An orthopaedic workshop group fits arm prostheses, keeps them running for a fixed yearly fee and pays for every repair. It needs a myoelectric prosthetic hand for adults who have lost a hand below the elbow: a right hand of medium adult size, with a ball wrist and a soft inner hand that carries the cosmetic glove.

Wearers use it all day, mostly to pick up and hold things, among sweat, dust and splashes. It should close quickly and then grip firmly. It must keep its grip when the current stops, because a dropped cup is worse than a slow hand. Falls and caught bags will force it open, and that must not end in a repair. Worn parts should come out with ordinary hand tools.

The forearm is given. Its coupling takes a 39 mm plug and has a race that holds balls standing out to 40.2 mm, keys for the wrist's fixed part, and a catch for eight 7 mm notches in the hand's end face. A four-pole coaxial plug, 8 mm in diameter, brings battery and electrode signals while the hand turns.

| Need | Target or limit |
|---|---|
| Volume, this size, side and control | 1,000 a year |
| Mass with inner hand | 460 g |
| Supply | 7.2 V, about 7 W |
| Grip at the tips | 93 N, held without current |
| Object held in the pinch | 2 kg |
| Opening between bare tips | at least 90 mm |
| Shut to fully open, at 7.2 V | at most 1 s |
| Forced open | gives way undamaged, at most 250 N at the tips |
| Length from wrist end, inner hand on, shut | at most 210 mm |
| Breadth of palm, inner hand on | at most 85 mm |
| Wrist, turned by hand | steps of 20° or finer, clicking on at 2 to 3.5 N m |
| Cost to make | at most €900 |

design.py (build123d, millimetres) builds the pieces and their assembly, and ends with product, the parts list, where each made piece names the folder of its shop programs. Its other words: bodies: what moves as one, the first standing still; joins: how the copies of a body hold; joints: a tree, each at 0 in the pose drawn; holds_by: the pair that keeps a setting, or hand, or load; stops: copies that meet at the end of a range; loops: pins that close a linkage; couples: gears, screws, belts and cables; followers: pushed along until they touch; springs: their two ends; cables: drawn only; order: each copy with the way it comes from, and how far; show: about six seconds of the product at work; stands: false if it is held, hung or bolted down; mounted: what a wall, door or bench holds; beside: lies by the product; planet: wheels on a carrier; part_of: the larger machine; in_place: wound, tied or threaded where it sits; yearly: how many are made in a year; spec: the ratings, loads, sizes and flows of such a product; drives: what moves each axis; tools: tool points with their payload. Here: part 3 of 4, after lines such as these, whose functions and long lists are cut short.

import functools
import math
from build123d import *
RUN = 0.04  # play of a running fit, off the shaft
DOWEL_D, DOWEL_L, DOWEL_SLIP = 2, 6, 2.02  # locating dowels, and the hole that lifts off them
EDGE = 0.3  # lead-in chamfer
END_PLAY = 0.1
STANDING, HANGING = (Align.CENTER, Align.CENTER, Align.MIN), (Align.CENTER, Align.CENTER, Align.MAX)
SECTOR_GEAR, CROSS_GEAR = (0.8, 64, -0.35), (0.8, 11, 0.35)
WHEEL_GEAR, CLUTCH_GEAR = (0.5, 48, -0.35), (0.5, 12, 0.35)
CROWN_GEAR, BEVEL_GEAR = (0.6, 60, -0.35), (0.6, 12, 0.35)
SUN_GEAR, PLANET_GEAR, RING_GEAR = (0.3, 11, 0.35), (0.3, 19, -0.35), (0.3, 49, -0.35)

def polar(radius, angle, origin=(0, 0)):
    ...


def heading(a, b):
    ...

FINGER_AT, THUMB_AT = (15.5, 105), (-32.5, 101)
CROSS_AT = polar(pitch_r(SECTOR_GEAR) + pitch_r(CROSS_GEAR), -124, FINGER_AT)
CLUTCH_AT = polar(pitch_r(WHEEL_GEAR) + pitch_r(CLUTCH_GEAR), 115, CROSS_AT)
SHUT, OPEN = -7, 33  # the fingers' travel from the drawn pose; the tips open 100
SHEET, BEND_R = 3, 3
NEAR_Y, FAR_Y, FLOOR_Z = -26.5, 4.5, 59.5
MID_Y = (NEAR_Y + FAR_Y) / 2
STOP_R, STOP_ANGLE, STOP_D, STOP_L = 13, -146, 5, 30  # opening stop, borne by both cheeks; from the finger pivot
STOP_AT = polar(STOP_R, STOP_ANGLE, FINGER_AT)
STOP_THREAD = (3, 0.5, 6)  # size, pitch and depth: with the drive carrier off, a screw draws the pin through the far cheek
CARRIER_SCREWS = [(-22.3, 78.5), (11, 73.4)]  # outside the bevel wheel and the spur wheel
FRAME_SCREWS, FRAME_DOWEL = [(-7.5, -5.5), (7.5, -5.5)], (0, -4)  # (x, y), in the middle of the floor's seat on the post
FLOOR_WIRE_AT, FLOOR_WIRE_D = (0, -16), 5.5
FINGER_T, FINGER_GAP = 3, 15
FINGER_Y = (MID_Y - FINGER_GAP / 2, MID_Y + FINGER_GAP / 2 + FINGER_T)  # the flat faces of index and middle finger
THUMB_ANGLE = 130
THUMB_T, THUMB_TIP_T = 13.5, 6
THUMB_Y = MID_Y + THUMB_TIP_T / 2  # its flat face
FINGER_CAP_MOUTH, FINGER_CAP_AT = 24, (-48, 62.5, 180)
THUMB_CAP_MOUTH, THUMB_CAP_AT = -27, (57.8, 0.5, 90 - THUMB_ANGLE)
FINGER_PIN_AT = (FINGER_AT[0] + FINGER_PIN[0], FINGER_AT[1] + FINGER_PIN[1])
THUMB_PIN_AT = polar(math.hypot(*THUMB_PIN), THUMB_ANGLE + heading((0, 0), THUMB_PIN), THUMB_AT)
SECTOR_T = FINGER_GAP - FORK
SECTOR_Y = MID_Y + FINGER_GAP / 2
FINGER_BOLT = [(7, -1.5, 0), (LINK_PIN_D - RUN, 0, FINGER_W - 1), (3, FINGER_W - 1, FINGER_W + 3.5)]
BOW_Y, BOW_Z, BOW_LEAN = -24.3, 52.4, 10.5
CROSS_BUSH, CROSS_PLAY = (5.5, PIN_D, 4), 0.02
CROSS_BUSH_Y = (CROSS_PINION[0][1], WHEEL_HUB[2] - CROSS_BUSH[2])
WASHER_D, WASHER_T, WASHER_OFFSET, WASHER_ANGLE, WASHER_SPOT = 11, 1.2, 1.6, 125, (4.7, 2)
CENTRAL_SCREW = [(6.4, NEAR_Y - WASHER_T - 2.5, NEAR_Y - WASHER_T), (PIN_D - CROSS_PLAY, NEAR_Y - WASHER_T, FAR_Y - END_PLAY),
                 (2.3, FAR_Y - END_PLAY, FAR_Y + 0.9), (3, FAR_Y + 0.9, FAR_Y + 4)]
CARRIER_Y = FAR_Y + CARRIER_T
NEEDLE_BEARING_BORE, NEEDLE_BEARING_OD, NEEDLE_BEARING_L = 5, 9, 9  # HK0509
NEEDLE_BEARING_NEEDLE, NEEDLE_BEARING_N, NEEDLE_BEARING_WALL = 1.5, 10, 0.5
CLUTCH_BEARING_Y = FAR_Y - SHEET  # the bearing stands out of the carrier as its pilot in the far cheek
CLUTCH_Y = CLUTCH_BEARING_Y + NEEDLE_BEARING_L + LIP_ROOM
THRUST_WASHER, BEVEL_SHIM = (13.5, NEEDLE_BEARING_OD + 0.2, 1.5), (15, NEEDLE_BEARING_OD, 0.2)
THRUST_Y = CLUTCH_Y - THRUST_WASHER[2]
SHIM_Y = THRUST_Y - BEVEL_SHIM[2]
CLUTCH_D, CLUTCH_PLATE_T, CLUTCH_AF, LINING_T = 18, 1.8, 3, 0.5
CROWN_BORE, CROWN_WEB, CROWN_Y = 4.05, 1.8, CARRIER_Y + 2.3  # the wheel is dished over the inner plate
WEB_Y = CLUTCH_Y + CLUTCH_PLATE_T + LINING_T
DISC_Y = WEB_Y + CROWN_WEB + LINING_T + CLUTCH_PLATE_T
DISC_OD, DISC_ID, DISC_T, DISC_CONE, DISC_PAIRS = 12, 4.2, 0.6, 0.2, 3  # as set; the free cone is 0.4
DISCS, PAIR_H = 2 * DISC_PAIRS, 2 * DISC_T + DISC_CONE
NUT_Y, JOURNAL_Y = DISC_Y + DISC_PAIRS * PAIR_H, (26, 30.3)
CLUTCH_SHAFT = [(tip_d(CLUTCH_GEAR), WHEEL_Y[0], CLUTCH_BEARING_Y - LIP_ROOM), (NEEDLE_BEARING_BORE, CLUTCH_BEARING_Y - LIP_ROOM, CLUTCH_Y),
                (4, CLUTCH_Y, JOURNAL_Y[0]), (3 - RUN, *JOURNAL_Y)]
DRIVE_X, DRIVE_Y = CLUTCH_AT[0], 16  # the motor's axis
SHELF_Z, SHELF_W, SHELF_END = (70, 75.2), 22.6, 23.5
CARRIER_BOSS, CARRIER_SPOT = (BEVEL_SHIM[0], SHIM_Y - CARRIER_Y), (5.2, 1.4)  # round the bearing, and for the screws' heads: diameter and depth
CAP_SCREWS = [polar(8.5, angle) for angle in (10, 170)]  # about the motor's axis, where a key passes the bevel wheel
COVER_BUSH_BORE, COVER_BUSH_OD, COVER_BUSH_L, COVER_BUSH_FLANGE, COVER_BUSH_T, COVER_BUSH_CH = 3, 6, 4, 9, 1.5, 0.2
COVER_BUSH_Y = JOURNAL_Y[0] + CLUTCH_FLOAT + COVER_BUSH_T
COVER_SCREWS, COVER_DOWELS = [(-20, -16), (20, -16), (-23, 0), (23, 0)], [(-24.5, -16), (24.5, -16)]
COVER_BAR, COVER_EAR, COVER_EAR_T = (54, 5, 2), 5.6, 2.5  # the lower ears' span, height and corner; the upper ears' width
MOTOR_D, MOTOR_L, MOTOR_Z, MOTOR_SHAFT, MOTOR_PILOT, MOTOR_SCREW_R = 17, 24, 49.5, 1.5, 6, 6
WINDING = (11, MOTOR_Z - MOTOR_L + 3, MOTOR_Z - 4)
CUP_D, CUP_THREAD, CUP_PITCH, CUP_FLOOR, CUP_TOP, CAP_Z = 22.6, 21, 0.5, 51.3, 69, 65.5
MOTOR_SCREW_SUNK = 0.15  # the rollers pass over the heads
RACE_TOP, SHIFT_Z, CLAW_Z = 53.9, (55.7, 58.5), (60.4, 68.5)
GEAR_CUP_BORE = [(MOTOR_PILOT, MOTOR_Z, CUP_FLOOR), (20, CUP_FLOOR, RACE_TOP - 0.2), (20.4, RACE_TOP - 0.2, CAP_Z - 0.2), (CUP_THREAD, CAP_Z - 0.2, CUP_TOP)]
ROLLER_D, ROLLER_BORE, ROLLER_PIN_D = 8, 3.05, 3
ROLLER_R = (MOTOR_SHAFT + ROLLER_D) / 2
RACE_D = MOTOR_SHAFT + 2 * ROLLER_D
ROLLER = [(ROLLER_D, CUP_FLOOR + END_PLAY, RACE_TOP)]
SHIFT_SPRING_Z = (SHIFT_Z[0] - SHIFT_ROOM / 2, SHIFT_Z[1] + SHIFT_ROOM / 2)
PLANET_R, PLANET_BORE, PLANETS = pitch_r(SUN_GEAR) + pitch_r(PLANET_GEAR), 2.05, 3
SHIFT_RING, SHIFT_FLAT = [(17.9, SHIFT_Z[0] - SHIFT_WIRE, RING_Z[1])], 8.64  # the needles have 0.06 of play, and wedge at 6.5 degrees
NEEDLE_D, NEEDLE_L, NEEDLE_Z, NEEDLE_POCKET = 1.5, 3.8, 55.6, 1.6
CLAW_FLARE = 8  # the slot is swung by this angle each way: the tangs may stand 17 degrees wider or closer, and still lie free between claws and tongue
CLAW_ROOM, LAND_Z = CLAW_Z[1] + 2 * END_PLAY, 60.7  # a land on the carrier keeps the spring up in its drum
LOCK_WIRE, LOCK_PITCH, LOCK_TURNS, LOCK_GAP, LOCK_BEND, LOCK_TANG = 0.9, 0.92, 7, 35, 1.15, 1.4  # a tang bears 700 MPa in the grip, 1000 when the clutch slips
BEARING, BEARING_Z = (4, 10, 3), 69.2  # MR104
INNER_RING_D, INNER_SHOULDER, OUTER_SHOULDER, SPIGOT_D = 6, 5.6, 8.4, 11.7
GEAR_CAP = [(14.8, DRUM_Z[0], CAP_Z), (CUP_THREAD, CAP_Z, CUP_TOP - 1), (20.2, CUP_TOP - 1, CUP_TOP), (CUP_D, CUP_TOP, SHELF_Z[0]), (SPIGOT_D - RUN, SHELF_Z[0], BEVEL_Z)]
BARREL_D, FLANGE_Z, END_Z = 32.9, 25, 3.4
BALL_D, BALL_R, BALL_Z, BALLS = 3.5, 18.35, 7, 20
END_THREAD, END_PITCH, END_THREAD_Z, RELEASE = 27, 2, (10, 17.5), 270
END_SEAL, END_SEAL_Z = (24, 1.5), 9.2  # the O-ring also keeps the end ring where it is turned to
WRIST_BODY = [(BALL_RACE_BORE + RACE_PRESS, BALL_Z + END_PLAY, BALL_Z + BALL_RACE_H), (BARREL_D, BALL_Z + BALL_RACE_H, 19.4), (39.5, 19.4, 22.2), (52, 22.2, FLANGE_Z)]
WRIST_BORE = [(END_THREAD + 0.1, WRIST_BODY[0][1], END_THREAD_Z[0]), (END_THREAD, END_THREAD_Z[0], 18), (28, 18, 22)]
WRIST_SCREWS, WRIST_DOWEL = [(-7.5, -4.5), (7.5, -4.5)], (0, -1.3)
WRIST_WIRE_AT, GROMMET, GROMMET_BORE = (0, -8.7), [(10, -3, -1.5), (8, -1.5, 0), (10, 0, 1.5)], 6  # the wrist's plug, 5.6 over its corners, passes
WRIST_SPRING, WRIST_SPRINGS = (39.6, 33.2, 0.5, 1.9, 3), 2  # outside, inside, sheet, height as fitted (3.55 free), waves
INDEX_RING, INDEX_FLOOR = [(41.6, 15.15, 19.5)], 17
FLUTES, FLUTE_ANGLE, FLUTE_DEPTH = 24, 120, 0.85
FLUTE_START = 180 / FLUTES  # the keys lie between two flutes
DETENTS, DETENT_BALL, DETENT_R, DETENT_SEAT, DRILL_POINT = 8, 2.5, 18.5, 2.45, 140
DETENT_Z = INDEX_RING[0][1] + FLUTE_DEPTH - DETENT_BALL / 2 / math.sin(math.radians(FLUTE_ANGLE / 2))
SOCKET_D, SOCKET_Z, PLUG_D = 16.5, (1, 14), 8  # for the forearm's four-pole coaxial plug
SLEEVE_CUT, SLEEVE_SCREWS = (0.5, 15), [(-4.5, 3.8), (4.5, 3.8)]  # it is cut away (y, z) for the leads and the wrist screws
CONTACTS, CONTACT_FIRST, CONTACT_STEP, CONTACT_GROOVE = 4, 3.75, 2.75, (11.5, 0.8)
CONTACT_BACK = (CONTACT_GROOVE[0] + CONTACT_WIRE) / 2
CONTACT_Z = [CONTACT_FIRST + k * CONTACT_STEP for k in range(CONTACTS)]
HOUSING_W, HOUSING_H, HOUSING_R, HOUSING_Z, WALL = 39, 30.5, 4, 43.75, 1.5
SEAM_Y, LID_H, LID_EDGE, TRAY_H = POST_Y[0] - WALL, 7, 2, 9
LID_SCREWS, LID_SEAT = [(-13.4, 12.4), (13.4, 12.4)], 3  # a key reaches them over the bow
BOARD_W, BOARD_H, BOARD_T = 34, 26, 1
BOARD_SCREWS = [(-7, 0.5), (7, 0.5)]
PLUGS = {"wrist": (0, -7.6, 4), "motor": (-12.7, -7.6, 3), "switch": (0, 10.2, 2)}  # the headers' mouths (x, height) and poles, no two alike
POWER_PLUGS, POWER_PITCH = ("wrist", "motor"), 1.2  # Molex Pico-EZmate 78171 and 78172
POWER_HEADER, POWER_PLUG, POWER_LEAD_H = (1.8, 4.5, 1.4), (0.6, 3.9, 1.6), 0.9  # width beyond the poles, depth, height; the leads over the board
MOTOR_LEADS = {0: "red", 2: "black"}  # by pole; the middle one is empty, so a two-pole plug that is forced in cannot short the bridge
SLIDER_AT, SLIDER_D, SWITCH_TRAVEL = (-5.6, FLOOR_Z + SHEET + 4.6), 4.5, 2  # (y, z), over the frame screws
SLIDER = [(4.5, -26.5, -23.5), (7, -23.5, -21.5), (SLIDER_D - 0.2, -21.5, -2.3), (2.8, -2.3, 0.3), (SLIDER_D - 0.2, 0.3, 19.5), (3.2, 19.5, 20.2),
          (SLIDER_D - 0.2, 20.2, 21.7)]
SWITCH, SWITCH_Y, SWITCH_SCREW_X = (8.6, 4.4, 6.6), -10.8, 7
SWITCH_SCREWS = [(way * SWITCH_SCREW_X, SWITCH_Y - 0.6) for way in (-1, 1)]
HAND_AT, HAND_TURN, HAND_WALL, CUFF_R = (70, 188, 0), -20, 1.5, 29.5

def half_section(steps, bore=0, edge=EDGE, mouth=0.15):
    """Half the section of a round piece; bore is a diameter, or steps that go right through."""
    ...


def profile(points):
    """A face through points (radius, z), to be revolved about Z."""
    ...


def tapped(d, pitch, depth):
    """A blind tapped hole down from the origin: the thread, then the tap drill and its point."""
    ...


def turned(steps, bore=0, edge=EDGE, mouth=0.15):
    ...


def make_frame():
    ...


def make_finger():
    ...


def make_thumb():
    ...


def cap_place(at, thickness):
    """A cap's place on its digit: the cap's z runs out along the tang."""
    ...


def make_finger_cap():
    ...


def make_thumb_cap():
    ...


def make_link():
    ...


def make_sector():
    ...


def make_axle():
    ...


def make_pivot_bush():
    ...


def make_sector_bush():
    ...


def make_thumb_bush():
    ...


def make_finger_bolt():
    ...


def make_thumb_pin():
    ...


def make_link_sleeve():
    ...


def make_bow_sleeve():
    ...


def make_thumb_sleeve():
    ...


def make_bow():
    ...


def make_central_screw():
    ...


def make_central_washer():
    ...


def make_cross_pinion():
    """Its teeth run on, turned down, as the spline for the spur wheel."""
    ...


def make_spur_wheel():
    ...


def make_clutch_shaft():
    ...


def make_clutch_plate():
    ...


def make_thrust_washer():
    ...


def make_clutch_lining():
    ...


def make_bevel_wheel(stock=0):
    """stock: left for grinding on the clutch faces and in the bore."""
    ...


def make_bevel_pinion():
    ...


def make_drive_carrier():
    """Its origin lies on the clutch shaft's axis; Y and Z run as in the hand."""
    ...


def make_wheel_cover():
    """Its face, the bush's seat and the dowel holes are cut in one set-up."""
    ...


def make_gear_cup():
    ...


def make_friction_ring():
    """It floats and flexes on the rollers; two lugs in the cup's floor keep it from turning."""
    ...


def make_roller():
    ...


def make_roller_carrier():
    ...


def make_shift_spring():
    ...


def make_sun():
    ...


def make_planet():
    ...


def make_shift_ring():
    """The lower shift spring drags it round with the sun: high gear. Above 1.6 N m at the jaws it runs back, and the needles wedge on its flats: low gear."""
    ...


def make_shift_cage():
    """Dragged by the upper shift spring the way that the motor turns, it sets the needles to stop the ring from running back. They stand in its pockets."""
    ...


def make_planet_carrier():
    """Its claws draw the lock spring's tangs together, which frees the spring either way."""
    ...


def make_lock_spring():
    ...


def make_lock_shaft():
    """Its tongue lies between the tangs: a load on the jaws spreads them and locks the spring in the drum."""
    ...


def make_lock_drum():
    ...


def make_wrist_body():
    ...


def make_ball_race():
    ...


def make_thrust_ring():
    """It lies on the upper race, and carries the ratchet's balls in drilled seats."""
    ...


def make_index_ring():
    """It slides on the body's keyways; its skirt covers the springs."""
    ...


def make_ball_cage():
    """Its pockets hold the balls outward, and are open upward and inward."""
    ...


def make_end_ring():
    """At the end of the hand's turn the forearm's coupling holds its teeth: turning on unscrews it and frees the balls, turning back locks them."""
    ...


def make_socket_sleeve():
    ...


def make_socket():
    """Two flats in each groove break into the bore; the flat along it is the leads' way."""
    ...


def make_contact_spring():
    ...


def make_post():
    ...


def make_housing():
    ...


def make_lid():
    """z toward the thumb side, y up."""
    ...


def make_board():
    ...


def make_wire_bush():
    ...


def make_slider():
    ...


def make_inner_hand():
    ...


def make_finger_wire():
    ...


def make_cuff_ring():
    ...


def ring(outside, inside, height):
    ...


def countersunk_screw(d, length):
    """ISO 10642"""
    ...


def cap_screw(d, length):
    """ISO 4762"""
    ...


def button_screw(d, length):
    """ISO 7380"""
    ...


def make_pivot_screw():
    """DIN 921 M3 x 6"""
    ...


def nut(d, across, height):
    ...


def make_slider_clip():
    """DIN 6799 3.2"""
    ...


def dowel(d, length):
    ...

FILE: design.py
def make_stop_pin():
    """DIN 7979 D, with a flat that lets the air out of a blind hole"""
    with BuildPart() as pin:
        add(dowel(STOP_D, STOP_L))
        with Locations((0, 0, STOP_L)):
            add(tapped(*STOP_THREAD), mode=Mode.SUBTRACT)
        with Locations((STOP_D / 2 - 0.1, 0, 0)):
            Box(1, STOP_D, STOP_L, align=(Align.MIN, Align.CENTER, Align.MIN), mode=Mode.SUBTRACT)
    return pin.part


def make_cross_bush():
    outside, bore, length = CROSS_BUSH
    return turned([(outside, 0, length)], bore, 0.2)


def make_cover_bush():
    with BuildPart() as bush:
        with Locations((0, 0, COVER_BUSH_T - COVER_BUSH_L)):
            Cylinder(COVER_BUSH_OD / 2, COVER_BUSH_L, align=STANDING)
        Cylinder(COVER_BUSH_FLANGE / 2, COVER_BUSH_T, align=STANDING)
        Cylinder(COVER_BUSH_BORE / 2, 3 * COVER_BUSH_L, mode=Mode.SUBTRACT)
        rims = bush.edges().filter_by(GeomType.CIRCLE).group_by(Axis.Z)
        chamfer(rims[0] + rims[-1], COVER_BUSH_CH)
    return bush.part


def ball(d):
    with BuildPart() as piece:
        Sphere(d / 2)
    return piece.part


def wave_spring(outside, inside, sheet, height, waves):
    lift, count = (height - sheet) / 2, 8 * waves
    rims = [Edge.make_spline([(*polar(d / 2, 360 * k / count), lift * (1 + math.cos(k * math.pi / 4))) for k in range(count)], periodic=True) for d in (inside, outside)]
    with BuildPart() as spring:
        extrude(Face.make_surface_from_curves(*rims), amount=sheet, dir=(0, 0, 1))
    return spring.part


def make_disc_spring():
    with BuildPart() as disc:
        revolve(profile([(DISC_OD / 2, 0), (DISC_OD / 2, DISC_T), (DISC_ID / 2, DISC_T + DISC_CONE), (DISC_ID / 2, DISC_CONE)]), Axis.Z)
    return disc.part


def make_motor():
    with BuildPart() as motor:
        revolve(half_section([(MOTOR_D, MOTOR_Z - MOTOR_L, MOTOR_Z), (MOTOR_PILOT - RUN, MOTOR_Z, MOTOR_Z + 1)]), Axis.Z)
        revolve(half_section([(WINDING[0] + 0.4, WINDING[1] - 0.2, WINDING[2] + 0.2), (MOTOR_SHAFT + RUN, WINDING[2] + 0.2, MOTOR_Z + 1)], edge=0), Axis.Z, mode=Mode.SUBTRACT)
        with Locations((0, 0, MOTOR_Z)), PolarLocations(MOTOR_SCREW_R, 2, 90):
            Hole(1, 3)
    return motor.part


def make_motor_rotor():
    return turned([WINDING, (MOTOR_SHAFT, WINDING[2], ROLLER[0][2])], edge=0.2)


def make_needle_bearing_cup():
    with BuildPart() as cup:
        Cylinder(NEEDLE_BEARING_OD / 2, NEEDLE_BEARING_L)
        fillet(cup.edges().filter_by(GeomType.CIRCLE), 0.8 * NEEDLE_BEARING_WALL)  # drawn and rolled over
        Cylinder(NEEDLE_BEARING_OD / 2 - NEEDLE_BEARING_WALL, NEEDLE_BEARING_L - 2 * NEEDLE_BEARING_WALL, mode=Mode.SUBTRACT)
        Cylinder(NEEDLE_BEARING_BORE / 2 + 0.2 * NEEDLE_BEARING_NEEDLE, NEEDLE_BEARING_L, mode=Mode.SUBTRACT)  # the lips keep the cage in
    return Pos(0, 0, NEEDLE_BEARING_L / 2) * cup.part


def make_needle_bearing_needles():
    middle, room = (NEEDLE_BEARING_BORE + NEEDLE_BEARING_NEEDLE) / 2, NEEDLE_BEARING_L - 2 * NEEDLE_BEARING_WALL
    with BuildPart() as needles:
        Cylinder(middle + 0.25 * NEEDLE_BEARING_NEEDLE, room - 0.2)  # the cage
        Cylinder(middle - 0.2 * NEEDLE_BEARING_NEEDLE, room, mode=Mode.SUBTRACT)
        with PolarLocations(middle, NEEDLE_BEARING_N):
            Cylinder(NEEDLE_BEARING_NEEDLE / 2 - 0.01, room - 0.4 * NEEDLE_BEARING_NEEDLE - 0.6)
    return Pos(0, 0, NEEDLE_BEARING_L / 2) * needles.part


def make_end_seal():
    with BuildPart() as seal:
        Torus(sum(END_SEAL) / 2, END_SEAL[1] / 2)
    return seal.part


def make_switch_body():
    with BuildPart() as body:
        Box(*SWITCH, align=STANDING)
        with Locations((0, SWITCH_SCREWS[0][1] - SWITCH_Y, 0)):
            Box(2 * SWITCH_SCREW_X + 4.4, 3.6, 0.5, align=STANDING)
            with GridLocations(2 * SWITCH_SCREW_X, 0, 2, 1):
                Hole(1.1)
        with Locations((0, SWITCH[1] / 2, SLIDER_AT[1] - FLOOR_Z - SHEET)):
            Box(2 + SWITCH_TRAVEL, 3, 1.6, mode=Mode.SUBTRACT)
    return body.part

def make_switch_lever():
    with BuildPart() as lever:
        with Locations((-SWITCH_TRAVEL / 2, SWITCH[1] / 2 - 1.45, SLIDER_AT[1] - FLOOR_Z - SHEET)):
            Box(2, 2.95, 1.5, align=(Align.CENTER, Align.MIN, Align.CENTER))
    return lever.part


def plug(poles):
    """A JST SH header with its keyed plug in it; the wires leave toward -y."""
    with BuildPart() as piece:
        Box(poles + 2, 4.2, 2.9, align=(Align.CENTER, Align.MIN, Align.MIN))
        with Locations((0, 0, 0.2)):
            Box(poles + 1, 2, 2.6, align=(Align.CENTER, Align.MAX, Align.MIN))
    return piece.part


def power_plug(poles):
    """A Molex Pico-EZmate header with its keyed plug snapped in from above; the wires leave toward -y."""
    with BuildPart() as piece:
        for ends, depth, height in (POWER_HEADER, POWER_PLUG):
            Box(poles * POWER_PITCH + ends, depth, height, align=(Align.CENTER, Align.MIN, Align.MIN))
    return piece.part


# ======== Places
def facing(at, y, turn=0):
    """A flat piece at (x, z), its z toward the thumb side."""
    return Location((at[0], y, at[1]), (90, 0, turn))


def across(at, y=0, turn=0):
    """A round piece at (x, z), its z toward the little finger."""
    return Location((at[0], y, at[1]), (-90, 0, -turn))


def round_drive(radius, count, z=0, start=0):
    return [Location((*polar(radius, start + 360 * k / count, (DRIVE_X, DRIVE_Y)), z)) for k in range(count)]


def meshed(driver, at, turn, gear, to):
    """The angle of a gear's first tooth, if the driver's stands at turn."""
    line = heading(at, to)
    return (line + 180 + 180 / gear[1] + (line - turn) * driver[1] / gear[1]) % (360 / gear[1])


CROSS_TURN = meshed(SECTOR_GEAR, FINGER_AT, 0, CROSS_GEAR, CROSS_AT)
CLUTCH_TURN = meshed(WHEEL_GEAR, CROSS_AT, CROSS_TURN, CLUTCH_GEAR, CLUTCH_AT)
LOCK_TURN = -2 * CLAW_FLARE  # the backlock stands as closing left it: claw, upper tang and tongue lie together
ON_DRIVE = Location((DRIVE_X, DRIVE_Y, 0))
ON_THUMB = facing(THUMB_AT, THUMB_Y, THUMB_ANGLE)
ON_BOARD = facing((0, HOUSING_Z), SEAM_Y)
ON_SLIDER = Location((0, *SLIDER_AT), (0, 90, 0))
INDEX_FACE = FINGER_Y[0] - FINGER_T


def disc_place(k):
    """The disc springs lie in nested pairs, and every other pair is turned over."""
    pair, second = divmod(k, 2)
    y = DISC_Y + pair * PAIR_H + second * DISC_T
    return facing(CLUTCH_AT, y + DISC_T + DISC_CONE) if pair % 2 else across(CLUTCH_AT, y)


def plug_place(name):
    x, z, _ = PLUGS[name]
    return ON_BOARD * Location((x, z, BOARD_T), 180 * (z > 0))


if __name__ == "__main__":
    finger, finger_cap, axle, pivot_bush, pivot_screw = make_finger(), make_finger_cap(), make_axle(), make_pivot_bush(), make_pivot_screw()
    link_sleeve, roller, planet, ball_race, contact_spring = make_link_sleeve(), make_roller(), make_planet(), make_ball_race(), make_contact_spring()
    assembly = Compound(children=[
        Location() * make_ball_cage(),  # Ball cage-1
        *[Location((*polar(BALL_R, 360 * k / BALLS), BALL_Z)) * ball(BALL_D) for k in range(BALLS)],  # Ball
        Location() * make_index_ring(),  # Index ring-1
        Location() * make_thrust_ring(),  # Thrust ring-1
        *[Location((*polar(DETENT_R, FLUTE_START + 360 * k / DETENTS), DETENT_Z)) * ball(DETENT_BALL) for k in range(DETENTS)],  # Detent ball
        *[Location((0, 0, INDEX_FLOOR + k * WRIST_SPRING[2])) * wave_spring(*WRIST_SPRING) for k in range(WRIST_SPRINGS)],  # Wrist spring
        Location() * make_wrist_body(),  # Wrist body-1
        *[Location((0, 0, BALL_Z), (flip, 0, 0)) * ball_race for flip in (0, 180)],  # Ball race
        Location((*WRIST_WIRE_AT, FLANGE_Z - GROMMET[2][2])) * turned(GROMMET, GROMMET_BORE, 0.5, EDGE),  # Grommet-1
        Location() * make_end_ring(),  # End ring-1
        Location((0, 0, END_SEAL_Z)) * make_end_seal(),  # End seal-1
        Location() * make_socket_sleeve(),  # Socket sleeve-1
        Location() * make_socket(),  # Socket-1
        *[Location((0, 0, z)) * contact_spring for z in CONTACT_Z],  # Contact spring
        *[Location((*at, FLANGE_Z)) * cap_screw(2.5, 8) for at in SLEEVE_SCREWS],  # Sleeve screw
        Location() * make_post(),  # Post-1
        *[Location((*at, z - DOWEL_L / 2)) * dowel(DOWEL_D, DOWEL_L) for at, z in ((WRIST_DOWEL, FLANGE_Z), (FRAME_DOWEL, FLOOR_Z))],  # Post dowel
        *[Location((*at, WRIST_BORE[-1][2]), (180, 0, 0)) * cap_screw(4, 10) for at in WRIST_SCREWS],  # Wrist screw
        across((0, HOUSING_Z), SEAM_Y) * make_housing(),  # Housing-1
        ON_BOARD * make_board(),  # Board-1
        plug_place("wrist") * power_plug(PLUGS["wrist"][2]),  # Wrist plug-1
        plug_place("motor") * power_plug(PLUGS["motor"][2]),  # Motor plug-1
        plug_place("switch") * plug(PLUGS["switch"][2]),  # Switch plug-1
        *[ON_BOARD * Location((*at, BOARD_T)) * cap_screw(2, 6) for at in BOARD_SCREWS],  # Board screw
        ON_BOARD * make_lid(),  # Lid-1
        *[ON_BOARD * Location((*at, LID_SEAT)) * cap_screw(2, 8) for at in LID_SCREWS],  # Lid screw
        Location() * make_frame(),  # Frame-1
        *[Location((*at, FLOOR_Z + SHEET)) * button_screw(4, 10) for at in FRAME_SCREWS],  # Frame screw
        Location((*FLOOR_WIRE_AT, FLOOR_Z)) * make_wire_bush(),  # Wire bush-1
        ON_SLIDER * make_slider(),  # Slider-1
        ON_SLIDER * Location((0, 0, SLIDER[-2][1] + 0.05)) * make_slider_clip(),  # Slider clip-1
        Location((0, SWITCH_Y, FLOOR_Z + SHEET)) * make_switch_body(),  # Switch body-1
        Location((0, SWITCH_Y, FLOOR_Z + SHEET)) * make_switch_lever(),  # Switch lever-1
        *[Location((*at, FLOOR_Z + SHEET + 0.5)) * cap_screw(2, 3) for at in SWITCH_SCREWS],  # Switch screw
        ON_DRIVE * make_motor(),  # Motor-1
        ON_DRIVE * make_motor_rotor(),  # Motor rotor-1
        ON_DRIVE * make_gear_cup(),  # Gear cup-1
        *[place * countersunk_screw(2, 4) for place in round_drive(MOTOR_SCREW_R, 2, CUP_FLOOR - MOTOR_SCREW_SUNK, 90)],  # Motor screw
        ON_DRIVE * make_friction_ring(),  # Friction ring-1
        *[place * roller for place in round_drive(ROLLER_R, PLANETS)],  # Roller
        ON_DRIVE * make_roller_carrier(),  # Roller carrier-1
        *[place * dowel(ROLLER_PIN_D, 4) for place in round_drive(ROLLER_R, PLANETS, SHIFT_Z[0] - 4)],  # Roller pin
        ON_DRIVE * make_sun(),  # Sun-1
        *[place * Rotation(0, 0, meshed(SUN_GEAR, (DRIVE_X, DRIVE_Y), 0, PLANET_GEAR, tuple(place.position))) * planet for place in round_drive(PLANET_R, PLANETS)],  # Planet
        ON_DRIVE * make_shift_ring(),  # Shift ring-1
        *[place * dowel(NEEDLE_D, NEEDLE_L) for place in round_drive(SHIFT_FLAT + NEEDLE_D / 2 + 0.01, PLANETS, NEEDLE_Z, 60)],  # Needle
        ON_DRIVE * make_shift_cage(),  # Shift cage-1
        *[ON_DRIVE * Location((0, 0, z)) * make_shift_spring() for z in SHIFT_SPRING_Z],  # Shift spring
        ON_DRIVE * make_planet_carrier(),  # Planet carrier-1
        *[place * dowel(DOWEL_D, 4) for place in round_drive(PLANET_R, PLANETS, SHIFT_Z[0] + 0.4)],  # Planet pin
        ON_DRIVE * Location((0, 0, LAND_Z + END_PLAY + LOCK_WIRE / 2), -CLAW_FLARE) * make_lock_spring(),  # Lock spring-1
        ON_DRIVE * Rotation(0, 0, LOCK_TURN) * make_lock_shaft(),  # Lock shaft-1
        ON_DRIVE * make_lock_drum(),  # Lock drum-1
        *[ON_DRIVE * Location((0, 0, BEARING_Z + k * BEARING[2])) * ring(BEARING[1], INNER_RING_D + 0.1, BEARING[2]) for k in range(2)],  # Bearing outer ring
        *[ON_DRIVE * Location((0, 0, BEARING_Z + k * BEARING[2])) * ring(INNER_RING_D, BEARING[0], BEARING[2]) for k in range(2)],  # Bearing inner ring
        ON_DRIVE * Rotation(0, 0, LOCK_TURN) * make_bevel_pinion(),  # Bevel pinion-1
        Location((CLUTCH_AT[0], 0, CLUTCH_AT[1])) * make_drive_carrier(),  # Drive carrier-1
        *[ON_DRIVE * Location((*at, SHELF_Z[1])) * countersunk_screw(2, 10) for at in CAP_SCREWS],  # Drive screw
        *[across(at, CARRIER_Y - CARRIER_SPOT[1]) * button_screw(2.5, 5) for at in CARRIER_SCREWS],  # Carrier screw
        across(CLUTCH_AT, CLUTCH_BEARING_Y) * make_needle_bearing_cup(),  # Needle cup-1
        across(CLUTCH_AT, CLUTCH_BEARING_Y) * make_needle_bearing_needles(),  # Needle set-1
        across(CLUTCH_AT, SHIM_Y) * ring(*BEVEL_SHIM),  # Bevel shim-1
        across(CLUTCH_AT, THRUST_Y) * make_thrust_washer(),  # Thrust washer-1
        across(CLUTCH_AT, 0, CLUTCH_TURN) * make_clutch_shaft(),  # Clutch shaft-1
        *[across(CLUTCH_AT, y, CLUTCH_TURN) * make_clutch_plate() for y in (CLUTCH_Y, DISC_Y - CLUTCH_PLATE_T)],  # Clutch plate
        *[across(CLUTCH_AT, y) * make_clutch_lining() for y in (WEB_Y - LINING_T, WEB_Y + CROWN_WEB)],  # Clutch lining
        across(CLUTCH_AT, CROWN_Y, LOCK_TURN * BEVEL_GEAR[1] / CROWN_GEAR[1]) * make_bevel_wheel(),  # Bevel wheel-1
        *[disc_place(k) * make_disc_spring() for k in range(DISCS)],  # Disc spring
        *[across(CLUTCH_AT, NUT_Y + 2 * k) * nut(4, 7, 2) for k in range(2)],  # Clutch nut
        across(CLUTCH_AT, CARRIER_Y) * make_wheel_cover(),  # Wheel cover-1
        facing(CLUTCH_AT, COVER_BUSH_Y) * make_cover_bush(),  # Cover bush-1
        *[across(CLUTCH_AT, FAR_Y) * Location((x, -z)) * dowel(DOWEL_D, DOWEL_L) for x, z in COVER_DOWELS],  # Cover dowel
        *[across(CLUTCH_AT, CARRIER_Y + COVER_EAR_T) * Location((x, -z)) * cap_screw(2, 5) for x, z in COVER_SCREWS],  # Cover screw
        across(CROSS_AT, 0, CROSS_TURN) * make_cross_pinion(),  # Cross pinion-1
        *[across(CROSS_AT, y) * make_cross_bush() for y in CROSS_BUSH_Y],  # Cross bush
        across(CROSS_AT, 0, CROSS_TURN) * make_spur_wheel(),  # Spur wheel-1
        facing(CROSS_AT, NEAR_Y, WASHER_ANGLE) * make_central_washer(),  # Central washer-1
        across(CROSS_AT) * make_central_screw(),  # Central screw-1
        across(CROSS_AT, FAR_Y) * ring(7, 3.2, 0.5),  # Nut washer-1
        across(CROSS_AT, FAR_Y + 0.5) * nut(3, 5.5, 2.4),  # Central nut-1
        across(STOP_AT, FAR_Y - STOP_L, STOP_ANGLE) * make_stop_pin(),  # Stop pin-1
        *[facing(FINGER_AT, y) * finger for y in FINGER_Y],  # Finger
        *[facing(FINGER_AT, y) * cap_place(FINGER_CAP_AT, FINGER_T) * finger_cap for y in FINGER_Y],  # Finger cap
        facing(FINGER_AT, SECTOR_Y) * make_sector(),  # Sector-1
        *[across(at, INDEX_FACE) * pivot_bush for at in (FINGER_AT, THUMB_AT)],  # Pivot bush
        facing(FINGER_AT, FINGER_Y[1]) * make_sector_bush(),  # Sector bush-1
        facing(FINGER_PIN_AT, FINGER_Y[1]) * make_finger_bolt(),  # Finger bolt-1
        facing(FINGER_PIN_AT, INDEX_FACE) * ring(7, 3.2, 0.5),  # Finger washer-1
        facing(FINGER_PIN_AT, INDEX_FACE - 0.5) * nut(3, 5.5, 2.4),  # Finger nut-1
        *[across(at, FINGER_Y[0]) * link_sleeve for at in (FINGER_PIN_AT, THUMB_PIN_AT)],  # Link sleeve
        facing(THUMB_PIN_AT, SECTOR_Y - SECTOR_T - END_PLAY, heading(THUMB_PIN_AT, FINGER_PIN_AT)) * make_link(),  # Link-1
        ON_THUMB * make_thumb(),  # Thumb-1
        ON_THUMB * cap_place(THUMB_CAP_AT, THUMB_TIP_T) * make_thumb_cap(),  # Thumb cap-1
        facing(THUMB_AT, THUMB_Y) * make_thumb_bush(),  # Thumb bush-1
        across(THUMB_PIN_AT, INDEX_FACE) * make_thumb_pin(),  # Thumb pin-1
        across(FINGER_AT, FINGER_Y[0] + END_PLAY) * make_bow_sleeve(),  # Bow sleeve-1
        across(THUMB_AT, FINGER_Y[0] + END_PLAY) * make_thumb_sleeve(),  # Thumb sleeve-1
        Location((0, BOW_Y, BOW_Z), (90 - BOW_LEAN, 0, 0)) * make_bow(),  # Bow-1
        *[across(at, NEAR_Y) * axle for at in (FINGER_AT, THUMB_AT)],  # Axle
        *[place(at, y, slot) * pivot_screw for place, y in ((facing, NEAR_Y), (across, FAR_Y)) for at, slot in ((FINGER_AT, -25), (THUMB_AT, 48))],  # Pivot screw
        Location(HAND_AT, HAND_TURN) * make_inner_hand(),  # Inner hand-1
        Location(HAND_AT, HAND_TURN) * make_finger_wire(),  # Finger wire-1
        Location(HAND_AT, HAND_TURN) * make_cuff_ring(),  # Cuff ring-1
    ])


# ======== The product
GOLD, GREEN, GREY, SKIN = "#cf9238 anodised aluminium", "#12382c plastic", "#a9ad9c plastic", "#eab676 plastic"
HARD_ALUMINIUM, ALUMINIUM, STEEL, STAINLESS = "aluminium 7075-T6", "aluminium 6061-T6", "alloy steel 42CrMo4", "stainless steel 420"
BRONZE, ACETAL, SHEET_STEEL, RACE_STEEL = "phosphor bronze", "acetal (POM)", "stainless steel 304", "bearing steel 100Cr6"


def thread(male, d, pitch, start, end):
    return {"male": male, "d": d, "pitch": pitch, "from": start, "to": end}


def copies(name, count):
    return [f"{name}-{k + 1}" for k in range(count)]


MADE = {
    "Frame": ("aluminium 6061-T4", GOLD),  # aged to T6 once it is formed
    "Finger": (HARD_ALUMINIUM, GOLD), "Thumb": (HARD_ALUMINIUM, GOLD),
    "Finger cap": ("rubber NBR", GREY), "Thumb cap": ("rubber NBR", GREY), "Link": (SHEET_STEEL, "stainless steel"), "Sector": (STEEL, "blackened steel"),
    "Axle": (STAINLESS, "stainless steel"), "Pivot bush": (BRONZE, "bronze"), "Sector bush": (BRONZE, "bronze"), "Thumb bush": (BRONZE, "bronze"),
    "Finger bolt": (STAINLESS, "stainless steel"), "Thumb pin": (STAINLESS, "stainless steel"), "Link sleeve": (BRONZE, "bronze"),
    "Bow sleeve": (ACETAL, "black plastic"), "Thumb sleeve": (ACETAL, "black plastic"), "Bow": (SHEET_STEEL, "#3d3b40 paint"),
    "Central screw": (STAINLESS, "stainless steel"), "Central washer": (SHEET_STEEL, "stainless steel"), "Cross pinion": (STEEL, "steel"),
    "Spur wheel": (STEEL, "blackened steel"), "Clutch shaft": (STEEL, "steel"), "Thrust washer": (BRONZE, "bronze"),
    "Clutch plate": (STAINLESS, "stainless steel"), "Clutch lining": (BRONZE, "bronze"), "Bevel wheel": (STEEL, "blackened steel"),
    "Bevel pinion": (STEEL, "blackened steel"), "Drive carrier": (HARD_ALUMINIUM, GOLD), "Wheel cover": (ALUMINIUM, "#1c1c1e anodised aluminium"),
    "Gear cup": (STEEL, "blackened steel"), "Friction ring": (RACE_STEEL, "steel"), "Roller": (RACE_STEEL, "steel"), "Roller carrier": (STEEL, "steel"),
    "Sun": (STEEL, "steel"), "Planet": (BRONZE, "bronze"), "Shift ring": (STEEL, "steel"), "Shift cage": (ACETAL, "white plastic"), "Shift spring": ("spring steel", "steel"),
    "Planet carrier": (STEEL, "steel"), "Lock spring": ("spring steel", "steel"), "Lock shaft": (STEEL, "steel"), "Lock drum": (STEEL, "blackened steel"),
    "Wrist body": (HARD_ALUMINIUM, GOLD), "Thrust ring": (HARD_ALUMINIUM, GOLD), "Ball race": (STAINLESS, "stainless steel"),
    "Index ring": (STAINLESS, "#c9a26e steel"), "Ball cage": (ACETAL, "#aab2ae plastic"), "End ring": (HARD_ALUMINIUM, GOLD),
    "Socket sleeve": (ALUMINIUM, "aluminium"), "Socket": (ACETAL, "#14602a plastic"), "Contact spring": (BRONZE, "gold"),
    "Post": (ALUMINIUM, GOLD), "Housing": ("ABS", GREEN), "Lid": ("ABS", GREEN), "Board": ("FR4", "green plastic"),
    "Wire bush": (ACETAL, "black plastic"), "Slider": (ACETAL, "#bfe3df plastic"),
    "Inner hand": ("silicone", SKIN),
    "Finger wire": ("stainless spring steel 301", "stainless steel"), "Cuff ring": ("TPU", "#dcc3b6 plastic"),
}
MOTOR = "coreless brushed DC motor 17 x 24, 7.2 V, 3 ohm, 80 uH, 12000 rpm, 5 mNm at 0.9 A, ball bearings, shaft 1.5 x 4.4 +/-0.2, pilot 6, 2 x M2 on 12, leads at the side"
NEEDLE_BEARING = "drawn cup needle bearing HK0509, 5 x 9 x 9"
SLIDE_SWITCH = "slide switch SPDT with mounting ears, right angle, 2 mm travel, 12 V 0.1 A"
SMALL_BEARING = "ball bearing MR104 4 x 10 x 3, open, C0 270 N"
BOUGHT = {
    "Ball": {"bought": "BALL 3.5"}, "Detent ball": {"bought": "BALL 2.5"}, "End seal": {"bought": "ORING 24x1.5"},
    "Wrist spring": {"bought": "wave spring washer for bearing 6203, 39.6 x 33.2 x 0.5, 70 N", "material": "spring steel", "finish": "blackened steel", "grams": 1.44, "flexible": True},
    "Disc spring": {"bought": "disc spring 12 x 4.2 x 0.6, 557 N", "material": "spring steel", "finish": "blackened steel", "grams": 0.45, "flexible": True},
    "Needle cup": {"bought": NEEDLE_BEARING, "material": "case-hardened sheet steel", "finish": "steel", "grams": 1.1},
    "Needle set": {"bought": NEEDLE_BEARING, "material": "hardened steel", "finish": "steel", "grams": 0.9},
    "Motor": {"bought": MOTOR, "material": "steel", "finish": "blackened steel", "grams": 23,
              "threads": [thread(False, 2, 0.4, [0, y, MOTOR_Z], [0, y, MOTOR_Z - 3]) for y in (-MOTOR_SCREW_R, MOTOR_SCREW_R)]},
    "Motor rotor": {"bought": MOTOR, "material": "hardened steel", "finish": "steel", "grams": 4},
    "Bearing outer ring": {"bought": SMALL_BEARING, "material": "hardened steel", "finish": "steel", "grams": 0.6},
    "Bearing inner ring": {"bought": SMALL_BEARING, "material": "hardened steel", "finish": "steel", "grams": 0.35},
    "Needle": {"bought": "needle roller 1.5 x 3.8, hardened", "material": "hardened steel", "finish": "steel", "grams": 0.05},
    "Cover bush": {"bought": "flanged sintered bush 3 x 6 x 4, flange 9 x 1.5", "material": "sintered bronze", "finish": "bronze", "grams": 0.9},
    "Cross bush": {"bought": "wrapped composite bush 4 x 5.5 x 4", "material": "mild steel strip with sintered bronze and PTFE lining", "finish": "tin-plated steel",
                   "grams": 0.34},
    "Bevel shim": {"bought": "shim ring 9 x 15 x 0.2, steel, DIN 988", "material": "steel strip, cold rolled", "finish": "steel", "grams": 0.18},
    "Switch body": {"bought": SLIDE_SWITCH, "material": "zinc steel", "finish": "black plastic", "grams": 0.6},
    "Switch lever": {"bought": SLIDE_SWITCH, "material": "pom", "finish": "black plastic", "grams": 0.04},
    "Wrist plug": {"bought": "Molex Pico-EZmate connector, 4 poles, 2.5 A on AWG 28, header and plug", "material": "PA6", "finish": "black plastic", "grams": 0.09},
    "Motor plug": {"bought": "Molex Pico-EZmate connector, 3 poles, 2.5 A on AWG 28, header and plug", "material": "PA6", "finish": "black plastic", "grams": 0.07},
    "Switch plug": {"bought": "JST SH connector, 2 poles, 1 A, header and black plug", "material": "PA6", "finish": "black plastic", "grams": 0.1},
    "Pivot screw": {"bought": "slotted pan head screw DIN 921 M3 x 6", "material": "stainless steel", "finish": "stainless steel", "grams": 1,
                    "threads": [thread(True, 3, 0.5, [0, 0, 0], [0, 0, -6])]},
    "Sleeve screw": {"bought": "ISO4762 M2.5x8"}, "Motor screw": {"bought": "ISO10642 M2x4"}, "Drive screw": {"bought": "ISO10642 M2x10"},
    "Frame screw": {"bought": "ISO7380 M4x10"}, "Carrier screw": {"bought": "ISO7380 M2.5x5"}, "Wrist screw": {"bought": "ISO4762 M4x10"},
    "Post dowel": {"bought": "ISO2338 2x6"}, "Cover dowel": {"bought": "ISO2338 2x6"}, "Nut washer": {"bought": "ISO7089 M3"},
    "Board screw": {"bought": "ISO4762 M2x6"}, "Lid screw": {"bought": "ISO4762 M2x8", "finish": "blackened steel"},
    "Switch screw": {"bought": "ISO4762 M2x3"}, "Cover screw": {"bought": "ISO4762 M2x5"},
    "Clutch nut": {"bought": "ISO4035 M4"}, "Central nut": {"bought": "ISO4032 M3"}, "Finger nut": {"bought": "ISO4032 M3"}, "Finger washer": {"bought": "ISO7089 M3"},
    "Roller pin": {"bought": "ISO2338 3x4"}, "Planet pin": {"bought": "ISO2338 2x4"}, "Slider clip": {"bought": "DIN6799 3.2"},
    "Stop pin": {"bought": "hardened pull dowel 5 m6 x 30, tapped M3, steel, DIN 7979 D", "material": "hardened steel", "finish": "steel", "grams": 4.2,
                 "threads": [thread(False, *STOP_THREAD[:2], [0, 0, STOP_L], [0, 0, STOP_L - STOP_THREAD[2]])]},
    "Grommet": {"bought": "thin rubber grommet for an 8 mm hole, bore 6, flange 10, 1.5 mm panel", "material": "rubber", "finish": "black rubber", "grams": 0.21, "flexible": True},
}
PIECES = {name: {"folder": name.lower().replace(" ", "_"), "material": material, "finish": finish} for name, (material, finish) in MADE.items()} | BOUGHT
PIECES["Gear cup"]["threads"] = [thread(False, CUP_THREAD, CUP_PITCH, [0, 0, CUP_TOP], [0, 0, GEAR_CUP_BORE[-1][1]])]
PIECES["Lock drum"]["threads"] = [thread(True, CUP_THREAD, CUP_PITCH, [0, 0, CAP_Z], [0, 0, GEAR_CAP[1][2]])]
PIECES["Central screw"]["threads"] = [thread(True, 3, 0.5, [0, 0, CENTRAL_SCREW[-1][2]], [0, 0, CENTRAL_SCREW[-1][1]])]
PIECES["Finger bolt"]["threads"] = [thread(True, 3, 0.5, [0, 0, FINGER_BOLT[-1][2]], [0, 0, FINGER_BOLT[-1][1]])]
PIECES["Clutch shaft"]["threads"] = [thread(True, 4, 0.7, [0, 0, CLUTCH_SHAFT[2][2]], [0, 0, DISC_Y])]
PIECES["End ring"]["threads"] = [thread(True, END_THREAD, END_PITCH, [0, 0, END_THREAD_Z[1]], [0, 0, END_THREAD_Z[0]])]
PIECES["Wrist body"]["threads"] = [thread(False, END_THREAD, END_PITCH, [0, 0, WRIST_BORE[1][1]], [0, 0, WRIST_BORE[1][2]])]
for springy in ("Lock spring", "Shift spring", "Contact spring"):
    PIECES[springy]["flexible"] = True

FRICTION_RATIO, LOW_GEAR = 1 + RACE_D / MOTOR_SHAFT, 1 + RING_GEAR[1] / SUN_GEAR[1]
JAW_RATIO = CROWN_GEAR[1] / BEVEL_GEAR[1] * WHEEL_GEAR[1] / CLUTCH_GEAR[1] * SECTOR_GEAR[1] / CROSS_GEAR[1]
MOTOR_RPM, MOTOR_RATED, MOTOR_LIMIT = 12000, 0.005, 0.00555  # N m at the cut-off of 0.9 A, and at the board's limit of 1 A
SHIFT_DRAG, LOCK_DRAG = 0.02, 0.007  # N m of each shift spring, and of the lock spring
PLANET_EFFICIENCY, JAW_EFFICIENCY = 0.95, 0.78
GRIP = 93  # N at the tips in low gear; on both jaws' levers, 157 mm together, it takes 14.6 N m
UP, DOWN, NEAR, FAR, PALM_SIDE = [0, 0, 1], [0, 0, -1], [0, -1, 0], [0, 1, 0], [-1, 0, 0]


def jaw_torque(motor):
    """N m at the fingers in low gear, where both shift springs slip."""
    sun = motor * FRICTION_RATIO * PLANET_EFFICIENCY - SHIFT_DRAG
    return round((sun * LOW_GEAR * PLANET_EFFICIENCY - SHIFT_DRAG - LOCK_DRAG) * JAW_RATIO * JAW_EFFICIENCY, 1)


def cross_hinge(name, at, **more):
    return {"name": name, "type": "hinge", "on": "chassis", "moves": name, "at": [at[0], MID_Y, at[1]], "axis": FAR, **more}


def drive_hinge(name, z, on="chassis", radius=0, angle=0):
    return {"name": name, "type": "hinge", "on": on, "moves": name, "at": [*polar(radius, angle, (DRIVE_X, DRIVE_Y)), z], "axis": UP}


def put(names, way=None, travel=30):
    return {"put": [names] if isinstance(names, str) else names} | ({"from": way, "travel": travel} if way else {})


def group(name, *steps):
    return {"group": name, "steps": list(steps)}


def wire(colour, *stations):
    return {"d": 0.7, "finish": f"{colour} plastic", "through": [["chassis", list(point), list(way)] for point, way in stations]}


def pole(name, k):
    """Where a plug's wire k leaves it."""
    step = k - (PLUGS[name][2] - 1) / 2
    at = (step * POWER_PITCH, 0, POWER_LEAD_H) if name in POWER_PLUGS else (step, -2, 1.5)
    return tuple((plug_place(name) * Location(at)).position)


def wrist_wire(k, colour):
    x, y = k - (CONTACTS - 1) / 2, -CONTACT_BACK - 0.7
    return wire(colour, ((x, y, CONTACT_Z[k]), UP), ((x, y, SOCKET_Z[1] + 1), UP),
                *[((0.8 * x, WRIST_WIRE_AT[1], z), UP) for z in (FLANGE_Z - 4, FLANGE_Z)], (pole("wrist", k), UP))


def motor_wire(k, colour):
    x, y, z = pole("motor", k)
    level, side = MOTOR_Z - MOTOR_L + 1, DRIVE_Y - math.sqrt(MOTOR_D ** 2 / 4 - (x - DRIVE_X) ** 2)
    return wire(colour, ((x, y, z), DOWN), ((x, y, level + 2.4), DOWN), ((x, y + 2.4, level), FAR), ((x, side, level), FAR))


def switch_wire(k):
    x, y, z = pole("switch", k)
    return wire("#20a8a0", ((x, y, z), UP), ((x, y - 1, FLOOR_Z - 0.5), UP), ((x, FLOOR_WIRE_AT[1], FLOOR_Z + SHEET + 2), UP),
                ((x, SWITCH_Y - SWITCH[1] / 2, FLOOR_Z + SHEET + 5), FAR))


MOVING = {
    "fingers": [*copies("Finger", 2), *copies("Finger cap", 2), "Sector-1", "Pivot bush-1", "Sector bush-1", "Finger bolt-1", "Finger washer-1", "Finger nut-1", "Link sleeve-1"],
    "thumb": ["Thumb-1", "Thumb cap-1", "Pivot bush-2", "Thumb bush-1", "Thumb pin-1", "Link sleeve-2"],
    "link": ["Link-1"],
    "cross shaft": ["Cross pinion-1", "Spur wheel-1", *copies("Cross bush", 2)],
    # The bevel wheel slips between its linings when the hand is forced open
    "clutch shaft": ["Clutch shaft-1", "Bevel wheel-1", "Needle set-1", *copies("Clutch plate", 2), *copies("Clutch lining", 2), *copies("Disc spring", DISCS),
                     *copies("Clutch nut", 2)],
    # Claws, spring and tongue have 18 degrees of lost motion each way
    "lock shaft": ["Lock shaft-1", "Bevel pinion-1", "Lock spring-1", "Planet carrier-1", *copies("Planet pin", PLANETS), *copies("Bearing inner ring", 2)],
    "sun": ["Sun-1", "Roller carrier-1", *copies("Roller pin", PLANETS)],
    **{f"planet {k + 1}": [f"Planet-{k + 1}"] for k in range(PLANETS)},
    **{f"roller {k + 1}": [f"Roller-{k + 1}"] for k in range(PLANETS)},
    "rotor": ["Motor rotor-1"],
    # The lever has 0.6 of lost motion in the slider's groove
    "switch": ["Slider-1", "Slider clip-1", "Switch lever-1"],
    "ratchet": ["Index ring-1"],
    "release": ["End ring-1", "Ball race-2", "End seal-1"],
}

# Bodies and couples are those of low gear; in high gear shift ring, needles, cage and springs turn with the sun as a block
CHASSIS = [copy for name, count in {
    "Wrist body": 1, "Wrist spring": WRIST_SPRINGS, "Ball race": 1, "Grommet": 1, "Socket sleeve": 1, "Sleeve screw": 2, "Socket": 1, "Contact spring": CONTACTS,
    "Post": 1, "Post dowel": 2, "Wrist screw": 2, "Housing": 1, "Board": 1, "Wrist plug": 1, "Motor plug": 1, "Switch plug": 1,
    "Board screw": 2, "Lid": 1, "Lid screw": 2, "Frame": 1, "Wire bush": 1, "Frame screw": 2, "Switch body": 1, "Switch screw": 2, "Motor": 1, "Gear cup": 1, "Motor screw": 2,
    "Friction ring": 1, "Shift ring": 1, "Needle": PLANETS, "Shift cage": 1, "Shift spring": 2, "Lock drum": 1, "Bearing outer ring": 2, "Drive carrier": 1,
    "Drive screw": 2, "Carrier screw": 2, "Needle cup": 1, "Bevel shim": 1, "Thrust washer": 1, "Wheel cover": 1, "Cover bush": 1, "Cover dowel": 2,
    "Cover screw": len(COVER_SCREWS), "Central washer": 1, "Central screw": 1, "Nut washer": 1, "Central nut": 1,
    "Stop pin": 1, "Bow sleeve": 1, "Thumb sleeve": 1, "Bow": 1, "Axle": 2, "Pivot screw": 4}.items() for copy in copies(name, count)]

product = {
    "name": "Myoelectric hand with ball wrist",
    "yearly": 1000,  # of this size, side and control
    "pieces": PIECES,
    "bodies": {"coupling": ["Ball cage-1", *copies("Ball", BALLS), "Thrust ring-1", *copies("Detent ball", DETENTS)], "chassis": CHASSIS, **MOVING},
    "joins": [
        *[[a, b, "press"] for a, b in (
            ("Ball race-1", "Wrist body-1"), ("Ball race-2", "End ring-1"), ("Socket-1", "Socket sleeve-1"),
            ("Pivot bush-1", "Finger-1"), ("Sector bush-1", "Finger-2"), ("Sector bush-1", "Sector-1"), ("Pivot bush-2", "Thumb-1"), ("Thumb bush-1", "Thumb-1"),
            ("Wire bush-1", "Frame-1"), ("Needle cup-1", "Drive carrier-1"), ("Cover bush-1", "Wheel cover-1"),
            ("Sun-1", "Roller carrier-1"), ("Bow sleeve-1", "Axle-1"), ("Thumb sleeve-1", "Axle-2"))],
        *[[copy, seat, "press"] for name, count, seat in (
            ("Detent ball", DETENTS, "Thrust ring-1"), ("Post dowel", 2, "Post-1"), ("Cover dowel", 2, "Drive carrier-1"), ("Cross bush", 2, "Cross pinion-1"),
            ("Roller pin", PLANETS, "Roller carrier-1"), ("Planet pin", PLANETS, "Planet carrier-1"))
          for copy in copies(name, count)],
        *[[a, b, "glue"] for a, b in (("Finger cap-1", "Finger-1"), ("Finger cap-2", "Finger-2"), ("Thumb cap-1", "Thumb-1"), ("Finger wire-1", "Inner hand-1"))],
        # Retaining compound.
        *[[copy, seat, "glue"] for name, count, seat in (
            ("Spur wheel", 1, "Cross pinion-1"), ("Bevel pinion", 1, "Lock shaft-1"), ("Bearing inner ring", 2, "Lock shaft-1"), ("Bearing outer ring", 2, "Lock drum-1"))
          for copy in copies(name, count)],
        # Thread locker, where the work would undo a thread.
        *[[a, b, "glue"] for a, b in (*zip(copies("Pivot screw", 4), 2 * copies("Axle", 2)), ("Finger nut-1", "Finger bolt-1"), ("Lock drum-1", "Gear cup-1"),
                                      ("Central nut-1", "Central screw-1"))],
        *[[copy, seat, "glue"] for name, seat in (("Motor screw", "Motor-1"), ("Frame screw", "Post-1"), ("Wrist screw", "Post-1"), ("Carrier screw", "Frame-1"))
          for copy in copies(name, 2)],
        *[[copy, "Socket-1", "snap"] for copy in copies("Contact spring", CONTACTS)],
        *[[f"{name} plug-1", "Board-1", "solder"] for name in ("Wrist", "Motor", "Switch")],
        ["Bow-1", "Bow sleeve-1", "snap"], ["Bow-1", "Thumb sleeve-1", "snap"], ["Cuff ring-1", "Inner hand-1", "snap"], ["Grommet-1", "Wrist body-1", "snap"],
    ],
    "joints": [
        {"name": "wrist", "type": "hinge", "on": "coupling", "moves": "chassis", "at": [0, 0, BALL_Z], "axis": UP, "holds_by": ["Detent ball-1", "Index ring-1"]},
        {"name": "ratchet", "type": "slide", "on": "chassis", "moves": "ratchet", "at": [0, 0, INDEX_FLOOR], "axis": UP, "range": [0, FLUTE_DEPTH]},
        {"name": "release", "type": "screw", "on": "chassis", "moves": "release", "at": [0, 0, END_THREAD_Z[0]], "axis": DOWN, "pitch": END_PITCH, "range": [0, RELEASE],
         "holds_by": ["End seal-1", "Wrist body-1"]},
        cross_hinge("fingers", FINGER_AT, range=[SHUT, OPEN]),
        cross_hinge("thumb", THUMB_AT),
        cross_hinge("link", FINGER_PIN_AT, on="fingers"),
        cross_hinge("cross shaft", CROSS_AT),
        cross_hinge("clutch shaft", CLUTCH_AT),
        drive_hinge("lock shaft", BEARING_Z),
        drive_hinge("sun", SHIFT_Z[0]),
        *[drive_hinge(f"planet {k + 1}", SHIFT_Z[0], "lock shaft", PLANET_R, 360 * k / PLANETS) for k in range(PLANETS)],
        *[drive_hinge(f"roller {k + 1}", CUP_FLOOR, "sun", ROLLER_R, 360 * k / PLANETS) for k in range(PLANETS)],
        drive_hinge("rotor", MOTOR_Z),
        {"name": "switch", "type": "slide", "on": "chassis", "moves": "switch", "at": [0, *SLIDER_AT], "axis": [1, 0, 0], "range": [0, SWITCH_TRAVEL],
         "holds_by": ["Switch body-1", "Switch lever-1"]},
    ],
    "stops": [{"joint": "fingers", "at": OPEN, "between": ["Sector-1", "Stop pin-1"]}, {"joint": "fingers", "at": SHUT, "between": ["Finger cap-1", "Thumb cap-1"]},
              {"joint": "release", "at": 0, "between": copies("Ball race", 2)}, {"joint": "release", "at": RELEASE, "between": ["End ring-1", "Socket sleeve-1"]}],
    "loops": [{"between": ["link", "thumb"], "at": [THUMB_PIN_AT[0], MID_Y, THUMB_PIN_AT[1]], "axis": FAR}],
    "couples": [
        {"follows": "cross shaft", "drive": "fingers", "ratio": -SECTOR_GEAR[1] / CROSS_GEAR[1], "between": ["Cross pinion-1", "Sector-1"]},
        {"follows": "clutch shaft", "drive": "cross shaft", "ratio": -WHEEL_GEAR[1] / CLUTCH_GEAR[1], "between": ["Clutch shaft-1", "Spur wheel-1"]},
        {"follows": "lock shaft", "drive": "clutch shaft", "ratio": -CROWN_GEAR[1] / BEVEL_GEAR[1], "between": ["Bevel pinion-1", "Bevel wheel-1"]},
        *[{"follows": f"planet {k + 1}", "drive": "lock shaft", "ratio": -RING_GEAR[1] / PLANET_GEAR[1], "between": [f"Planet-{k + 1}", "Shift ring-1"], "planet": True}
          for k in range(PLANETS)],
        {"follows": "sun", "drive": "lock shaft", "ratio": LOW_GEAR, "between": ["Sun-1", "Planet-1"], "planet": True},
        *[{"follows": f"roller {k + 1}", "drive": "sun", "ratio": -RACE_D / ROLLER_D, "between": [f"Roller-{k + 1}", "Friction ring-1"], "friction": True, "planet": True}
          for k in range(PLANETS)],
        {"follows": "rotor", "drive": "sun", "ratio": FRICTION_RATIO, "between": ["Motor rotor-1", "Roller-1"], "friction": True, "planet": True},
    ],
    "followers": [{"joint": "ratchet", "between": ["Index ring-1", "Detent ball-1"], "toward": -1}],
    "springs": [{"copy": copy, "from": ["ratchet", [0, 0, INDEX_FLOOR]], "to": ["chassis", [0, 0, WRIST_BODY[2][1]]]} for copy in copies("Wrist spring", WRIST_SPRINGS)],
    # The torques are low gear's and the speed is high gear's
    "drives": [{"joint": "fingers", "by": ["Motor-1", "Motor rotor-1"], "brake": True,  # the backlock
                "rated": jaw_torque(MOTOR_RATED), "peak": jaw_torque(MOTOR_LIMIT), "speed": round(6 * MOTOR_RPM / FRICTION_RATIO / JAW_RATIO)}],
    "tools": [{"on": "Finger cap-1", "at": [-43, FINGER_Y[0] - FINGER_T / 2, 165], "payload_kg": 2}],
    # Rails: battery 6 to 7.2 V, 1 A, from the forearm's coaxial plug; 5 V, 10 mA, from the board's regulator behind the switch.
    # A resettable fuse of 0.75 A (it trips at 1.5) lies in the plus, and the wrist's and motor's plugs bear 2.5 A; the battery's own protection is in the forearm.
    # Wrist plug: plus, ground and the two electrode signals, from the four contact springs, which wipe the coaxial plug as the wrist's slip ring.
    # Motor plug: a bridge of 12 A transistors with interlocked gates. Stalled, the 3 ohm motor would draw 1.7 to 2.2 A, which the controller chops to a mean of 1 A:
    # the high switch stays on and the current freewheels in pauses of 2 us, so it ripples by 0.1 A, and the battery gives 0.5 A.
    # From 150 ms after the start, 30 ms of 0.9 A or of chopping end closing; 2 s over 0.5 A end either move, should the clutch slip. The backlock needs no current.
    # Opening meets a hard stop: from 50 ms after the start, 2 ms of 0.9 A or of chopping end it, the bridge brakes the rotor, and the next move must be a closing one.
    # Switch plug: the slider cuts the 5 V rail, which turns the whole bridge off and stops the drive.
    "cables": [*[wrist_wire(k, colour) for k, colour in enumerate(("red", "black", "white", "green"))],
               *[motor_wire(k, colour) for k, colour in MOTOR_LEADS.items()], switch_wire(0), switch_wire(1)],
    # Contacts, switch and motor come with their leads soldered on and their plugs crimped; the plugs are passed through and put in before the lid.
    # The wrist's leads are then sealed in their grommet with silicone
    "order": [
        put("Wrist body-1"), put("Grommet-1", UP), put("Wrist spring-2", DOWN), put("Wrist spring-1", DOWN), put("Index ring-1", DOWN),
        group("thrust", put("Thrust ring-1"), put(copies("Detent ball", DETENTS), UP)), put("@thrust", DOWN), put("Ball race-1", DOWN),
        group("post", put("Post-1"), put("Post dowel-1", DOWN), put("Post dowel-2", UP)), put("@post", UP), put(copies("Wrist screw", 2), DOWN, 40),
        group("end", put("End ring-1"), put("Ball race-2", UP), put("End seal-1", UP), put("Ball cage-1", UP), put(copies("Ball", BALLS), UP)), put("@end", DOWN),
        group("contacts", put("Socket-1"), put(copies("Contact spring", CONTACTS), NEAR)),
        group("socket", put("Socket sleeve-1"), put("@contacts", DOWN)), put("@socket", DOWN), put(copies("Sleeve screw", 2), UP, 50),
        put("Housing-1", NEAR, 40),
        group("board", put("Board-1"), put(["Wrist plug-1", "Motor plug-1", "Switch plug-1"], NEAR)), put("@board", NEAR), put(copies("Board screw", 2), NEAR),
        group("bow", put("Bow-1"), {"put": ["Bow sleeve-1"], "path": [[-0.2, 0, -12], [-4, 0, -4], [0, 15, 0]]},
              {"put": ["Thumb sleeve-1"], "path": [[-6, 0, -5.8], [10, 0, -10], [0, 15, 0]]}),
        group("frame", put("Frame-1"), put("Wire bush-1", DOWN), {"put": ["@bow"], "path": [[0, 0, -28], [8.5, 0, 0], [0, 0, -40]]}),
        put("@frame", UP), put(copies("Frame screw", 2), UP, 60),
        put("Slider-1", PALM_SIDE, 60), put("Slider clip-1", UP),
        {"put": ["Switch body-1", "Switch lever-1"], "path": [[0, 0, 12], [40, 0, 0]]}, {"put": copies("Switch screw", 2), "path": [[0, 0, 11], [50, 0, 0]]},
        group("cross shaft", put("Cross pinion-1"), put("Cross bush-1", NEAR), put("Cross bush-2", FAR), put("Spur wheel-1", FAR)), put("@cross shaft", UP, 50),
        group("central", put("Central screw-1"), put("Central washer-1", FAR, 45)), put("@central", NEAR, 45), put("Nut washer-1", FAR), put("Central nut-1", FAR),
        group("jaws", put("Finger-2"), put("Sector-1", NEAR), put("Sector bush-1", FAR), put("Finger bolt-1", FAR), put("Link-1", NEAR),
              put(copies("Link sleeve", 2), NEAR), put("Finger-1", NEAR), put("Pivot bush-1", NEAR), put("Finger washer-1", NEAR), put("Finger nut-1", NEAR),
              put("Thumb-1", PALM_SIDE), put("Thumb pin-1", NEAR), put("Thumb bush-1", FAR), put("Pivot bush-2", NEAR)),
        put("@jaws", [1, 0, 1.5], 60), put(copies("Axle", 2), NEAR, 40), put("Stop pin-1", FAR),
        put(["Pivot screw-1", "Pivot screw-2"], NEAR), put(["Pivot screw-3", "Pivot screw-4"], FAR),
        group("input", put("Roller carrier-1"), put(copies("Roller pin", PLANETS), DOWN), put("Sun-1", UP), put("Shift spring-1", UP)),
        group("claw", put("Planet carrier-1"), put(copies("Planet pin", PLANETS), DOWN), put("Shift spring-2", DOWN)),
        group("backlock", put("Lock drum-1"), *[put([f"Bearing outer ring-{k}", f"Bearing inner ring-{k}"], UP) for k in (1, 2)],
              put("Lock shaft-1", DOWN), put("Lock spring-1", DOWN), put("Bevel pinion-1", UP)),
        group("cartridge", put("Gear cup-1"), put(["Motor-1", "Motor rotor-1"], DOWN), put(copies("Motor screw", 2), UP), put("Friction ring-1", UP),
              *[put(copy, UP) for copy in copies("Roller", PLANETS)], put("@input", UP), put("Shift ring-1", UP),
              put(copies("Planet", PLANETS), UP), put("Shift cage-1", UP), put(copies("Needle", PLANETS), UP), put("@claw", UP), put("@backlock", UP)),
